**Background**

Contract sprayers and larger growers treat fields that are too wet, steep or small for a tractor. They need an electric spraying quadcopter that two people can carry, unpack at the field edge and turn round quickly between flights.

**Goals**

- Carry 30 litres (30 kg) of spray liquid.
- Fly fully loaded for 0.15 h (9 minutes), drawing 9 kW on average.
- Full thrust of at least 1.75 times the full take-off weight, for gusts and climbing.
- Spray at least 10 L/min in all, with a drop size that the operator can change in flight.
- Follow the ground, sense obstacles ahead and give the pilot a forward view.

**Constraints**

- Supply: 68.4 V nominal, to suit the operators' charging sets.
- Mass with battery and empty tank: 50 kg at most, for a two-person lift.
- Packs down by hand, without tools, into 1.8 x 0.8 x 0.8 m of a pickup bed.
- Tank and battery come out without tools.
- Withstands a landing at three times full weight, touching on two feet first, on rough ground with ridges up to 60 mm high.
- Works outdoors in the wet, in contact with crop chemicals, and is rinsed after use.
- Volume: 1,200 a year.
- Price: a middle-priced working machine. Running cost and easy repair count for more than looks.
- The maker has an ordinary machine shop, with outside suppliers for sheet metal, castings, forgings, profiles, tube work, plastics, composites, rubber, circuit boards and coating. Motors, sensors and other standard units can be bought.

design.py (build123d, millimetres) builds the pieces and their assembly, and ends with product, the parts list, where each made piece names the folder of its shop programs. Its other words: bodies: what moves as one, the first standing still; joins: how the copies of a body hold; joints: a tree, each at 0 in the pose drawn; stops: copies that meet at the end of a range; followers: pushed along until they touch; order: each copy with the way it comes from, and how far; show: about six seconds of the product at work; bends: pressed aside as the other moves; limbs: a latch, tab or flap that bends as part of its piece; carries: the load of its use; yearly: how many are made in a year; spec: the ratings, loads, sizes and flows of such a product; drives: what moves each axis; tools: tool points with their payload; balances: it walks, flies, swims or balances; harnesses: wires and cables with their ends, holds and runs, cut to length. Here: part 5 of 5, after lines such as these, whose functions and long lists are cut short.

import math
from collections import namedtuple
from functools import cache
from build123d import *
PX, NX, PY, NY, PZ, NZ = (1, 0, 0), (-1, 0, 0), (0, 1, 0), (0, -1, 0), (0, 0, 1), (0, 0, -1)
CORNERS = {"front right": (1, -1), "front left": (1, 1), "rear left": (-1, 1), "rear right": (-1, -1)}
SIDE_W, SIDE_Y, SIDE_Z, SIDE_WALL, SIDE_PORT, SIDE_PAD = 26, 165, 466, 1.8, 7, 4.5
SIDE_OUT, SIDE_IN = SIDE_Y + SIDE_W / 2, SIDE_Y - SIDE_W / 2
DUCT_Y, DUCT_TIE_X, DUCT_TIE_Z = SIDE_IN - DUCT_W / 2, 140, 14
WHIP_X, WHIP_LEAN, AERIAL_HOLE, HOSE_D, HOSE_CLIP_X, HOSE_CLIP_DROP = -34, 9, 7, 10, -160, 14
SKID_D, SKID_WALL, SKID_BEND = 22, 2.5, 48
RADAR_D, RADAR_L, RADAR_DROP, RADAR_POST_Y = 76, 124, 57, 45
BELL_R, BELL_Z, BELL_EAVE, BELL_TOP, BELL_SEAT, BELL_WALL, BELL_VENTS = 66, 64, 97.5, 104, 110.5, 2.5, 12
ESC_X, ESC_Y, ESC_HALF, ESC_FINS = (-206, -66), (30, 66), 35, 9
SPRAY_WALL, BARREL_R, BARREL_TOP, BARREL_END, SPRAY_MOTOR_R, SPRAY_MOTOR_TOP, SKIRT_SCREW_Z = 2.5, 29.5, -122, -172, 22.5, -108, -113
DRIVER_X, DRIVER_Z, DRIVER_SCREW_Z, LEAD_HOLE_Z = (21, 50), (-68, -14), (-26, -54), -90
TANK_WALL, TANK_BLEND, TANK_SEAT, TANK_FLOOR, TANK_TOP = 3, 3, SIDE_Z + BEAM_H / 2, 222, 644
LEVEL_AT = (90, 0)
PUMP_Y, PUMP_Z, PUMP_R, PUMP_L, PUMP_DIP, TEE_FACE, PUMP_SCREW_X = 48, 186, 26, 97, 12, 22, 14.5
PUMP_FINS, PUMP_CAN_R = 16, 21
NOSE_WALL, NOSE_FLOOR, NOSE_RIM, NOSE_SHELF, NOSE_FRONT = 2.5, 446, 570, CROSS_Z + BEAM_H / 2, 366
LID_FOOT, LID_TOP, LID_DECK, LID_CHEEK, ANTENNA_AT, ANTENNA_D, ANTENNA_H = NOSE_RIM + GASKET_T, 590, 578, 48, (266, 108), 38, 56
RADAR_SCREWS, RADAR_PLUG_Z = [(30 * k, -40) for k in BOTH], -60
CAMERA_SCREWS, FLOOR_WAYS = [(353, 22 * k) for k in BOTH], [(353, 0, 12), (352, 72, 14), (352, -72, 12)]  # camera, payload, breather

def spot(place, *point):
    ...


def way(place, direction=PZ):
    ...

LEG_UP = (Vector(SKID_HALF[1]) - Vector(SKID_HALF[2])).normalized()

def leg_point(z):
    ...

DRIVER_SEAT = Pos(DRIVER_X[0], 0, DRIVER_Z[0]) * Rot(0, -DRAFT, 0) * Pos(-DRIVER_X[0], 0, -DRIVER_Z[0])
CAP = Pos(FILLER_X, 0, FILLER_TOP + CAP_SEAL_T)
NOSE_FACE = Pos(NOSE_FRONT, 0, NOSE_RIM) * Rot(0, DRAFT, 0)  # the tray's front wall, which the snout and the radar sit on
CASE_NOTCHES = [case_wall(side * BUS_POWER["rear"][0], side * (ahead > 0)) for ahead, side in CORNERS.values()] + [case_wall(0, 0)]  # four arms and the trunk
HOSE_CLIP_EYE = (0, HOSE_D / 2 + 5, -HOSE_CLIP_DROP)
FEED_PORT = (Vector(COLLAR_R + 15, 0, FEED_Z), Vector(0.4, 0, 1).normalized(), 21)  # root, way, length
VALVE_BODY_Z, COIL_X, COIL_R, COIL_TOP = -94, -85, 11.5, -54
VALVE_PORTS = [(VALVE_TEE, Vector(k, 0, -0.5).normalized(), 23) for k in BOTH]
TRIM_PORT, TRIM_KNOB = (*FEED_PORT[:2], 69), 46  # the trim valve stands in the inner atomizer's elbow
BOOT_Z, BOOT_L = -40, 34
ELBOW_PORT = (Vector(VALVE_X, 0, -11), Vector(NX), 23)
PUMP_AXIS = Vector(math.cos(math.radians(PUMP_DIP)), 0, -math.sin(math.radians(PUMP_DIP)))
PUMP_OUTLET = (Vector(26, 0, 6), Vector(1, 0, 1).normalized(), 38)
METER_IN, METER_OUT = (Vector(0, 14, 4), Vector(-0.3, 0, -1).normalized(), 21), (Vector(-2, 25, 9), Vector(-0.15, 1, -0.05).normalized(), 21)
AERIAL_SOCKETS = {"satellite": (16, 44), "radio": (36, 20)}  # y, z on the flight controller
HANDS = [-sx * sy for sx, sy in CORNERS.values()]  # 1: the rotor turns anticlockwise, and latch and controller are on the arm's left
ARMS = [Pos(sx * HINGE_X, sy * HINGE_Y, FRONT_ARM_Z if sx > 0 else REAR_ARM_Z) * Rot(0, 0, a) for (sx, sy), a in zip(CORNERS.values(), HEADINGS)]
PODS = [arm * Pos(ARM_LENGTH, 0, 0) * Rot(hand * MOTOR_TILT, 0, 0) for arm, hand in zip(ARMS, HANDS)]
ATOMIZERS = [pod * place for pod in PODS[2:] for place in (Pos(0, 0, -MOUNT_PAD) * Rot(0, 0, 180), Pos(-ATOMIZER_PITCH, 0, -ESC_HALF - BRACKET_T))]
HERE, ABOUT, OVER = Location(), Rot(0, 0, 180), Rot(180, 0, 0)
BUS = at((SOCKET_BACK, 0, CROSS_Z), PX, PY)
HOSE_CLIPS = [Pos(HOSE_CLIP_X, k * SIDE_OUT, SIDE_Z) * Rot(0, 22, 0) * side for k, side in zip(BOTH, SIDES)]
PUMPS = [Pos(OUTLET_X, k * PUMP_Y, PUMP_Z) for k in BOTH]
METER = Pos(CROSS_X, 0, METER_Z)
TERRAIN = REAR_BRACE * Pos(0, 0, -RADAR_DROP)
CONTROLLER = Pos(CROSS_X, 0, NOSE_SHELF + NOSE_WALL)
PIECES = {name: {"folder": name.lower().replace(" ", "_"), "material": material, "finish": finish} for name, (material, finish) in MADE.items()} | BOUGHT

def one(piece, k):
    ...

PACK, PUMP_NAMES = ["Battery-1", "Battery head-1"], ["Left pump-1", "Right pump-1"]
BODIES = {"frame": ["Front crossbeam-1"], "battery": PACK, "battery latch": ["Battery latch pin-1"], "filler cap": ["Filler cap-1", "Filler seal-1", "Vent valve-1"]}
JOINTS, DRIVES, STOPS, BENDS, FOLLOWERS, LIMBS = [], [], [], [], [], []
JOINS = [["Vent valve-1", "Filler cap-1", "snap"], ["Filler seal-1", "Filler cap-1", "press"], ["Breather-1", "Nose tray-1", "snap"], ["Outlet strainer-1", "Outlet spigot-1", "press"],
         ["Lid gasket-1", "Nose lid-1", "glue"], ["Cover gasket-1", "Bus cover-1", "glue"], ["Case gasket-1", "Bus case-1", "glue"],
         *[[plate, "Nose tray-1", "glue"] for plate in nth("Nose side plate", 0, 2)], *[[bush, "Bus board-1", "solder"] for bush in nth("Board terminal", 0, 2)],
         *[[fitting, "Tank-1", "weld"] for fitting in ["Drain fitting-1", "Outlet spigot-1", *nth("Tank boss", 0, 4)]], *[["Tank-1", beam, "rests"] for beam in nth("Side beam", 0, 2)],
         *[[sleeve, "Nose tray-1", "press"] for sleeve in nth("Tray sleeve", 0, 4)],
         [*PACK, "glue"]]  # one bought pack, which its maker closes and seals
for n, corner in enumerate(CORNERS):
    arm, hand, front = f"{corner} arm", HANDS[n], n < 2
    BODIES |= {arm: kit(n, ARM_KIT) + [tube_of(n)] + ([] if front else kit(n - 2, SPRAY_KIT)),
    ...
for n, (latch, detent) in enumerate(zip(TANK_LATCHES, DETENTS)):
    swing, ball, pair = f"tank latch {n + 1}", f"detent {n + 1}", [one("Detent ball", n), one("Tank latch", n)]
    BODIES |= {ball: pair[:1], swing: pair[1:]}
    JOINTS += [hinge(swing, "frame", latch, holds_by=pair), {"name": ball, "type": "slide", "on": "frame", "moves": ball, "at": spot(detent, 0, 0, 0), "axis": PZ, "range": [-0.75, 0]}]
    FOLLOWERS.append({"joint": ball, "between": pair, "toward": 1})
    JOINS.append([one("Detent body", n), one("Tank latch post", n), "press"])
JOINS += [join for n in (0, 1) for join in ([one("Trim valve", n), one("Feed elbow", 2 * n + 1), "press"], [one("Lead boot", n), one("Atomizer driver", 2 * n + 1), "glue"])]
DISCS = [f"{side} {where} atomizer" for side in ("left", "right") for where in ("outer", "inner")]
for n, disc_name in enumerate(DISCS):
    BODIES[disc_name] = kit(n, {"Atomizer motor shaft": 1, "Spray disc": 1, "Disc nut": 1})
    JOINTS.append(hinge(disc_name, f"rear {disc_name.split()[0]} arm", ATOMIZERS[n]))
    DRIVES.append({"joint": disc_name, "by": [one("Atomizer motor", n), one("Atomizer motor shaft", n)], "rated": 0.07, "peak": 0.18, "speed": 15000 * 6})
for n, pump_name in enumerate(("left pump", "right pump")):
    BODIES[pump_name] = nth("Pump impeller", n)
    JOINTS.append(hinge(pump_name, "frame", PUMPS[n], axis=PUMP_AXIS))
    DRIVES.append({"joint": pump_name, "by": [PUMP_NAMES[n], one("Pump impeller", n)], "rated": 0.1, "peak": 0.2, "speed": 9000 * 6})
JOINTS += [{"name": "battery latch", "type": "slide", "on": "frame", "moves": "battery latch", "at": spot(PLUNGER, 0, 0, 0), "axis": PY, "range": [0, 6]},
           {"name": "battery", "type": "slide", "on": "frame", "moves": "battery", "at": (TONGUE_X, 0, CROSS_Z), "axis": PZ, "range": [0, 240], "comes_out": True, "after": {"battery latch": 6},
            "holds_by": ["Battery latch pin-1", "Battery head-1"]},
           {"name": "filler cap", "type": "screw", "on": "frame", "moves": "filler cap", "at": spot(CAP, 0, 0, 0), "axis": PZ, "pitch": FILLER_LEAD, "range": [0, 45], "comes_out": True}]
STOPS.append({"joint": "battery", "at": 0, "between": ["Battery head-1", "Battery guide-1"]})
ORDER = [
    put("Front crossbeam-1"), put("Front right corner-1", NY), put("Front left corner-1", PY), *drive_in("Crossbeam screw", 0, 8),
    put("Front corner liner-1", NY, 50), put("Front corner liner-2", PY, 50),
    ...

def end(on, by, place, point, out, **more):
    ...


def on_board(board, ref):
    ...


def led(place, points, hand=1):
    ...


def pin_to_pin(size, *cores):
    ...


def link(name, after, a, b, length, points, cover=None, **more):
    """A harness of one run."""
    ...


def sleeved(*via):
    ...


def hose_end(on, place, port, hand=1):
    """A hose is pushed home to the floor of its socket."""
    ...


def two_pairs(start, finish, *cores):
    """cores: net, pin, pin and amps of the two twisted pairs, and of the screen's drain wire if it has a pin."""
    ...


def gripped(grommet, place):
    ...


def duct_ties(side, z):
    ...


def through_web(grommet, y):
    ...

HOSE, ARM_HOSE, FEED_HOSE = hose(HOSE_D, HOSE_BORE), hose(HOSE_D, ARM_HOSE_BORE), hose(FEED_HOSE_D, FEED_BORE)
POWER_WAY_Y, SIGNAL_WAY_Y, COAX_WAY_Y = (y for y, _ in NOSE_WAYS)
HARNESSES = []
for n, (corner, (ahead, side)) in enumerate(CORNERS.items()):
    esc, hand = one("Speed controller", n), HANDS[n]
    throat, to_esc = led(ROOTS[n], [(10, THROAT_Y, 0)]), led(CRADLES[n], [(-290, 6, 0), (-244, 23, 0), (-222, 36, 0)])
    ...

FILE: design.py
for n, disc_name in enumerate(DISCS):
    HARNESSES.append(link(f"Atomizer, {disc_name[:-9]}", one("Atomizer motor", n), end(one("Atomizer driver", n), "MR30", ATOMIZERS[n] * DRIVER_SEAT, (42, 0, DRIVER_Z[0]), NZ, row=way(ATOMIZERS[n], PY), fitted_in_place=True),
                          end(one("Atomizer motor", n), "lead", ATOMIZERS[n], (0, 0, SPRAY_MOTOR_TOP), PZ), 60, led(ATOMIZERS[n], [(30, 0, LEAD_HOLE_Z), (16, 0, LEAD_HOLE_Z)]),
                          wires=pin_to_pin("AWG20 silicone", ("U", "black", 2), ("V", "red", 2), ("W", "brown", 2))))
for n, (name, side) in enumerate((("left", 1), ("right", -1))):
    pod, hand, valve = PODS[n + 2], HANDS[n + 2], one("Spray valve", n)
    drivers = {"outer": end(one("Atomizer driver", 2 * n), "lead", ATOMIZERS[2 * n], (40, -hand * 15, -58), (0, -hand, 0)),
               "inner": end(one("Atomizer driver", 2 * n + 1), "lead", ATOMIZERS[2 * n + 1] * DRIVER_SEAT, (DRIVER_X[1], 0, BOOT_Z), PX)}
    HARNESSES.append({
        "name": f"Spray, {name}", "after": one("Lead boot", n),
        "ends": {"esc": end(one("Speed controller", n + 2), "Deutsch 8", pod, (-122, hand * 44, -ESC_HALF), NZ, row=way(pod, PX)), "valve": end(valve, "lead", pod, (COIL_X, hand * COIL_R, -74), (0, hand, 0)), **drivers},
        "holds": {"fork": {"at": spot(pod, -122, hand * 44, -100), "along": way(pod, NZ)}},
        "runs": [sleeved("esc", 40, "fork")] + [sleeved("fork", length, *led(pod, points, hand), to)
                                               for to, length, points in (("valve", 100, [(-100, 48, -114)]), ("outer", 130, [(-72, 52, -126)]),
                                                                          ("inner", 140, [(-120, 32, -118), (-114, 16, -88), (-128, 0, -80), (-150, 0, -80)]))],
        "wires": [[net, f"esc.{3 * j + k}", f"{where}.{k}", f"AWG22 silicone {colour}", amps] for j, where in enumerate(drivers)
                  for k, (net, colour, amps) in enumerate((("VSPRAY", "red", 1.8), ("GND", "black", 1.8), (f"SPEED{j + 1}", "white", 0.01)), 1)]
        + [["VALVE+", "esc.7", "valve.1", "AWG22 silicone brown", 0.35], ["VALVE-", "esc.8", "valve.2", "AWG22 silicone blue", 0.35]]})
    for j, (where, fitting, port, length) in enumerate((("outer", one("Feed elbow", 2 * n), FEED_PORT, 109), ("inner", one("Trim valve", n), TRIM_PORT, 69))):
        HARNESSES.append(link(f"Feed hose, {name} {where}", one("Trim valve", n), hose_end(valve, pod, VALVE_PORTS[j]), hose_end(fitting, ATOMIZERS[2 * n + j], port), length, [], cables=FEED_HOSE))
    along_tank, clip = led(HERE, [(240, 100, 408), (208, 141, 401), (170, 156, 396), (97, 165, 391), (-56, 176, 410)], side), one("Hose clip", n)
    spiral = [(70 + 50 * k, 16 * math.sin(k * math.pi / 2), 16 * math.cos(k * math.pi / 2)) for k in range(11)]  # its slack lies round the leads in the tube
    HARNESSES += [
        link(f"Pump hose, {name}", "@tank", hose_end(PUMP_NAMES[n], PUMPS[n], PUMP_OUTLET), hose_end("Flow meter-1", METER, METER_IN, side), 220, led(HERE, [(226, 34, 290)], side), cables=HOSE),
        link(f"Arm hose, {name}", one("Bulkhead elbow", n), hose_end("Flow meter-1", METER, METER_OUT, side) | {"after": one("Hinge circlip", n + 2)},
             hose_end(one("Bulkhead elbow", n), pod, ELBOW_PORT), 514,
             [*along_tank, "clip", 820, *led(HERE, [(-215, 195, 475), (-250, 197, 485)], side), *led(ARMS[n + 2], [(12, 2, 10), *spiral], hand)], cables=ARM_HOSE,
             holds={"clip": {"by": clip, "at": spot(HOSE_CLIPS[n], *HOSE_CLIP_EYE), "along": way(HOSE_CLIPS[n], (-side, 0, 0)), "after": clip}})]
    sockets = {kind: end("Flight controller-1", "SMA", CONTROLLER, (19, side * y, z), PX, fitted_in_place=True) for kind, (y, z) in AERIAL_SOCKETS.items()}
    coax = [{"kind": "coax RG178", "d": 1.8, "from": "a", "to": "b"}]
    to_nose = [(WHIP_X, 153, SIDE_Z), (WHIP_X + 18, 140, SIDE_Z + 4), (150, 140, SIDE_Z + 5), (205, 124, 473), (240, 100, 474), (248, 60, 468)]
    HARNESSES += [
        link(f"Radio, {name}", "Flight controller screw-1", end(one("Antenna base", n), "lead", HERE, (WHIP_X, side * (SIDE_OUT - 6), SIDE_Z), (0, -side, 0)), sockets["radio"], 395,
             [*led(HERE, to_nose, side), "nose", 100, *led(HERE, [(312, 30, 490)], side)], cables=coax, holds=through_web(one("Coax grommet", n), side * COAX_WAY_Y)),
        link(f"Satellite, {name}", "@tank", end(one("Satellite antenna", n), "lead", HERE, (ANTENNA_AT[0], side * ANTENNA_AT[1], LID_DECK - 9), NZ), sockets["satellite"], 190,
             led(HERE, [(272, 92, 555), (310, 66, 556), (340, 40, 548), (322, 17, 537)], side), cables=coax)]

UP_THE_LEG = (-LEG_UP.X, -LEG_UP.Y, LEG_UP.Z)
# Trunk plugs: the feeds at one end, the signals at the other, and the grounds between them
TRUNK = "VPUMP_L VFLIGHT GND GND PWM3 CANH VPUMP_R VSENSOR GND GND PWM4 CANL".split()
TRUNK_WIRES = {1: ("red", 1.6), 7: ("orange", 1.6), 2: ("violet", 0.06), 8: ("blue", 0.15), 3: ("black", 1.2), 9: ("black", 1.2), 4: ("black", 1.2)}
AVIONICS = (("+12V_FC", "red", 0.25), ("GND", "black", 0.25), ("CANH", "yellow", 0.05), ("CANL", "green", 0.05), ("CAN2H", "orange", 0.05), ("CAN2L", "blue", 0.05),
            *[(f"PWM{k + 1}", "grey", 0.01) for k in range(4)], ("VIDEO", "white", 0.01), ("GND", "black", 0.01))
FRONT_RADAR = (("+12V_RADAR", "red", 0.2), ("CAN2H", "yellow", 0.05), ("CAN2L", "green", 0.05), ("GND", "black", 0.2))
CAMERA = (("+12V_CAMERA", "red", 0.2), ("VIDEO", "white", 0.01), ("GND", "black", 0.2))
TANK_UNITS = {"left": (("VPUMP_L", "red", 1.6), ("GND", "black", 1.6), ("PUMP_L", "white", 0.01)), "right": (("VPUMP_R", "orange", 1.6), ("GND", "black", 1.6), ("PUMP_R", "grey", 0.01)),
              "level": (("LEVEL", "blue", 0.01), ("GND", "black", 0.01))}
TANK_CORES = [(name, k, *core) for name, cores in TANK_UNITS.items() for k, core in enumerate(cores, 1)]  # one for each cavity of the coupling
METER_CORES = (("+12V_METER", "brown", 0.05), ("FLOW_L", "yellow", 0.01), ("GND", "black", 0.05), ("FLOW_R", "green", 0.01))
COUPLING = {"by": "Deutsch 8", "at": (332, 40, 362), "row": PY}  # the tank parts from the frame at this sealed plug pair and at the flow meter's two push-in inlets
HARNESSES += [
    link("Trunk", "Flight controller screw-1", on_board("Bus", "J8"), on_board("Hub", "J1") | {"fitted_in_place": True}, 78,
         [[-216, 22, 468], "case", 230, [-203, 14, 412], [-186, 56, 412], [-178, 104, 456], [-170, 136, 480], "in", 2 * DUCT_TIE_X + 1, "out", 155, [205, 120, 480], "nose", 220, [300, 84, 490], [307, 66, 508]],
         "braid", wires=[[TRUNK[pin - 1], f"a.{pin}", f"b.{pin}", f"AWG20 {colour}", amps] for pin, (colour, amps) in TRUNK_WIRES.items()],
         cables=two_pairs("a", "b", *[(TRUNK[pin - 1], pin, pin, 0.05) for pin in (6, 12, 5, 11, 10)]),
         holds={"case": gripped("Trunk grommet-1", BUS * CASE_NOTCHES[4])} | duct_ties(1, DUCT_TIE_Z + 2.4) | through_web("Signal grommet-1", SIGNAL_WAY_Y)),
    link("Flight controller", "Flight controller screw-1", on_board("Hub", "J2"), end("Flight controller-1", "JST GH 12", CONTROLLER, (13, -12, 8), PX, row=PY), 55, [],
         "twisted", wires=pin_to_pin("AWG28", *AVIONICS)),
    link("Front radar", "Hub board screw-1", on_board("Hub", "J3"), end("Front radar-1", "JST GH 4", NOSE_FACE, (0, 0, RADAR_PLUG_Z), NX, row=PY), 85, [[338, -24, 498]], "twisted", wires=pin_to_pin("AWG28", *FRONT_RADAR)),
    link("Camera", "Hub board screw-1", on_board("Hub", "J4"), end("Camera bracket-1", "JST GH 3", HERE, (*FLOOR_WAYS[0][:2], NOSE_FLOOR), PZ, row=PY), 65, [[346, -14, 480]],
         "twisted", wires=pin_to_pin("AWG28", *CAMERA)),
    {"name": "Terrain radar", "after": "Flight controller screw-1",
     "ends": {"a": on_board("Hub", "J8") | {"keyed": "label; both radars' plugs have the same pin order"}, "b": end("Terrain radar-1", "M8 4", TERRAIN, (0, -RADAR_L / 2, 18), NY)},
     "holds": {name: {"tie": "Skid-2", "at": (-leg_point(z).X, SKID_D / 2 + 2.5 - leg_point(z).Y, z), "along": UP_THE_LEG} for name, z in (("knee", 350), ("shin", 230))}
     | duct_ties(-1, DUCT_TIE_Z + 4) | through_web("Radar grommet-1", -SIGNAL_WAY_Y),
     "runs": [["b", 155, [-302, -158, 165], "shin", 127, "knee", 215, [-250, -136, 382], [-205, -138, 425], [-178, -143, 474], "in", 2 * DUCT_TIE_X + 1, "out",
               155, [205, -120, 480], "nose", 195, [300, -84, 484], [298, -66, 496], "a"]],
     "cables": two_pairs("a", "b", ("CAN2H", 2, 2, 0.05), ("CAN2L", 3, 4, 0.05), ("+12V_TERRAIN", 1, 1, 0.2), ("GND", 4, 3, 0.2))},  # the M8 socket's standard order

    {"name": "Payload", "after": "@tank",
     "ends": {"a": on_board("Hub", "J5") | {"fitted_in_place": True, "keyed": "yellow marker sleeve, and a yellow dot at its socket"}, "b": COUPLING | {"out": PX, "mates": "Tank.plug"}, "meter": end("Flow meter-1", "M8 4", METER, (15, 0, 10), PX)},
     "holds": {"floor": {"by": "Payload grommet-1", "at": [*FLOOR_WAYS[1][:2], NOSE_FLOOR + 1], "along": NZ, "after": "Payload grommet-1"}, "fork": {"at": [*FLOOR_WAYS[1][:2], 425], "along": NZ}},
     "runs": [sleeved("a", 95, [336, 73, 498], "floor", 22, "fork", 100, [382, 58, 388], "b"), sleeved("fork", 105, [336, 36, 404], "meter")],
     "wires": pin_to_pin("AWG22", *[core[2:] for core in TANK_CORES])
     + [[net, f"a.{len(TANK_CORES) + k}", f"meter.{k}", f"AWG24 {colour}", amps] for k, (net, colour, amps) in enumerate(METER_CORES, 1)]},
    {"name": "Tank", "after": "@tank",
     "ends": {"plug": COUPLING | {"out": NX, "mates": "Payload.b"},
              "level": end("Level sensor-1", "M8 3", HERE, (*LEVEL_AT, TANK_FLOOR - 8), NZ, exit=(0.2, 1, 0)),
              **{name: end(PUMP_NAMES[k], "lead", PUMPS[k], Vector(way(Rot(0, PUMP_DIP, 0))) * PUMP_CAN_R + PUMP_AXIS * 68, way(Rot(0, PUMP_DIP, 0))) for k, name in enumerate(("left", "right"))}},
     "holds": {"lower": {"at": (224, 0, 265), "along": (-0.3, 0, -0.95)}},
     "runs": [sleeved("plug", 159, [246, 12, 338], "lower", 210, [192, 22, 220], [160, 44, 216], [136, 54, 215], [104, 52, 204], "level"),
              *[sleeved("lower", 94, name) for name in ("left", "right")]],
     "wires": [[net, f"plug.{pin}", f"{name}.{k}", f"AWG22 {colour}", amps] for pin, (name, k, net, colour, amps) in enumerate(TANK_CORES, 1)]},
]

SPIN = {f"{corner} rotor": hand for corner, hand in zip(CORNERS, HANDS)}
product = {
    "name": "Agricultural spraying quadcopter drone, 30 L",
    "yearly": 1200,
    "pieces": PIECES,
    "bodies": BODIES,
    "joins": JOINS,
    "joints": JOINTS,
    "stops": STOPS,
    "followers": FOLLOWERS,
    "limbs": LIMBS,
    "bends": BENDS,
    "drives": DRIVES,
    "tools": [{"on": "Tank-1", "at": [20, 0, 480], "payload_kg": 30}],
    "carries": [{"on": ["Tank-1"], "newtons": 300}],
    "balances": True,
    "harnesses": HARNESSES,
    "order": ORDER,
    "show": [{"move": {rotor: 180 * hand for rotor, hand in SPIN.items()}, "seconds": 2},
             {"move": {rotor: 720 * hand for rotor, hand in SPIN.items()} | {name: 720 for name in DISCS + ["left pump", "right pump"]}, "seconds": 3, "steady": True}],
    "spec": {"grams": 42300,
             "volts": 68.4, "watts": 9000, "run_hours": 0.15, "use": "outdoor, wet", "rpm": 1850,
             "loads": [{"on": one("Motor bell", k), "newtons": 370, "way": way(PODS[k]), "at": spot(PODS[k], 0, 0, BELL_SEAT)} for k in (1, 2)],  # full thrust
             # From the tank's vent to each pump's outlet; the way on through flow meter, hoses and valves is not listed
             "flows": [{"of": "water", "bar": 0.05, "in": spot(CAP, 0, 0, 14), "out": spot(pump, *(PUMP_OUTLET[0] + PUMP_OUTLET[1] * (PUMP_OUTLET[2] - 2))), "bore": 3.5} for pump in PUMPS]},
}
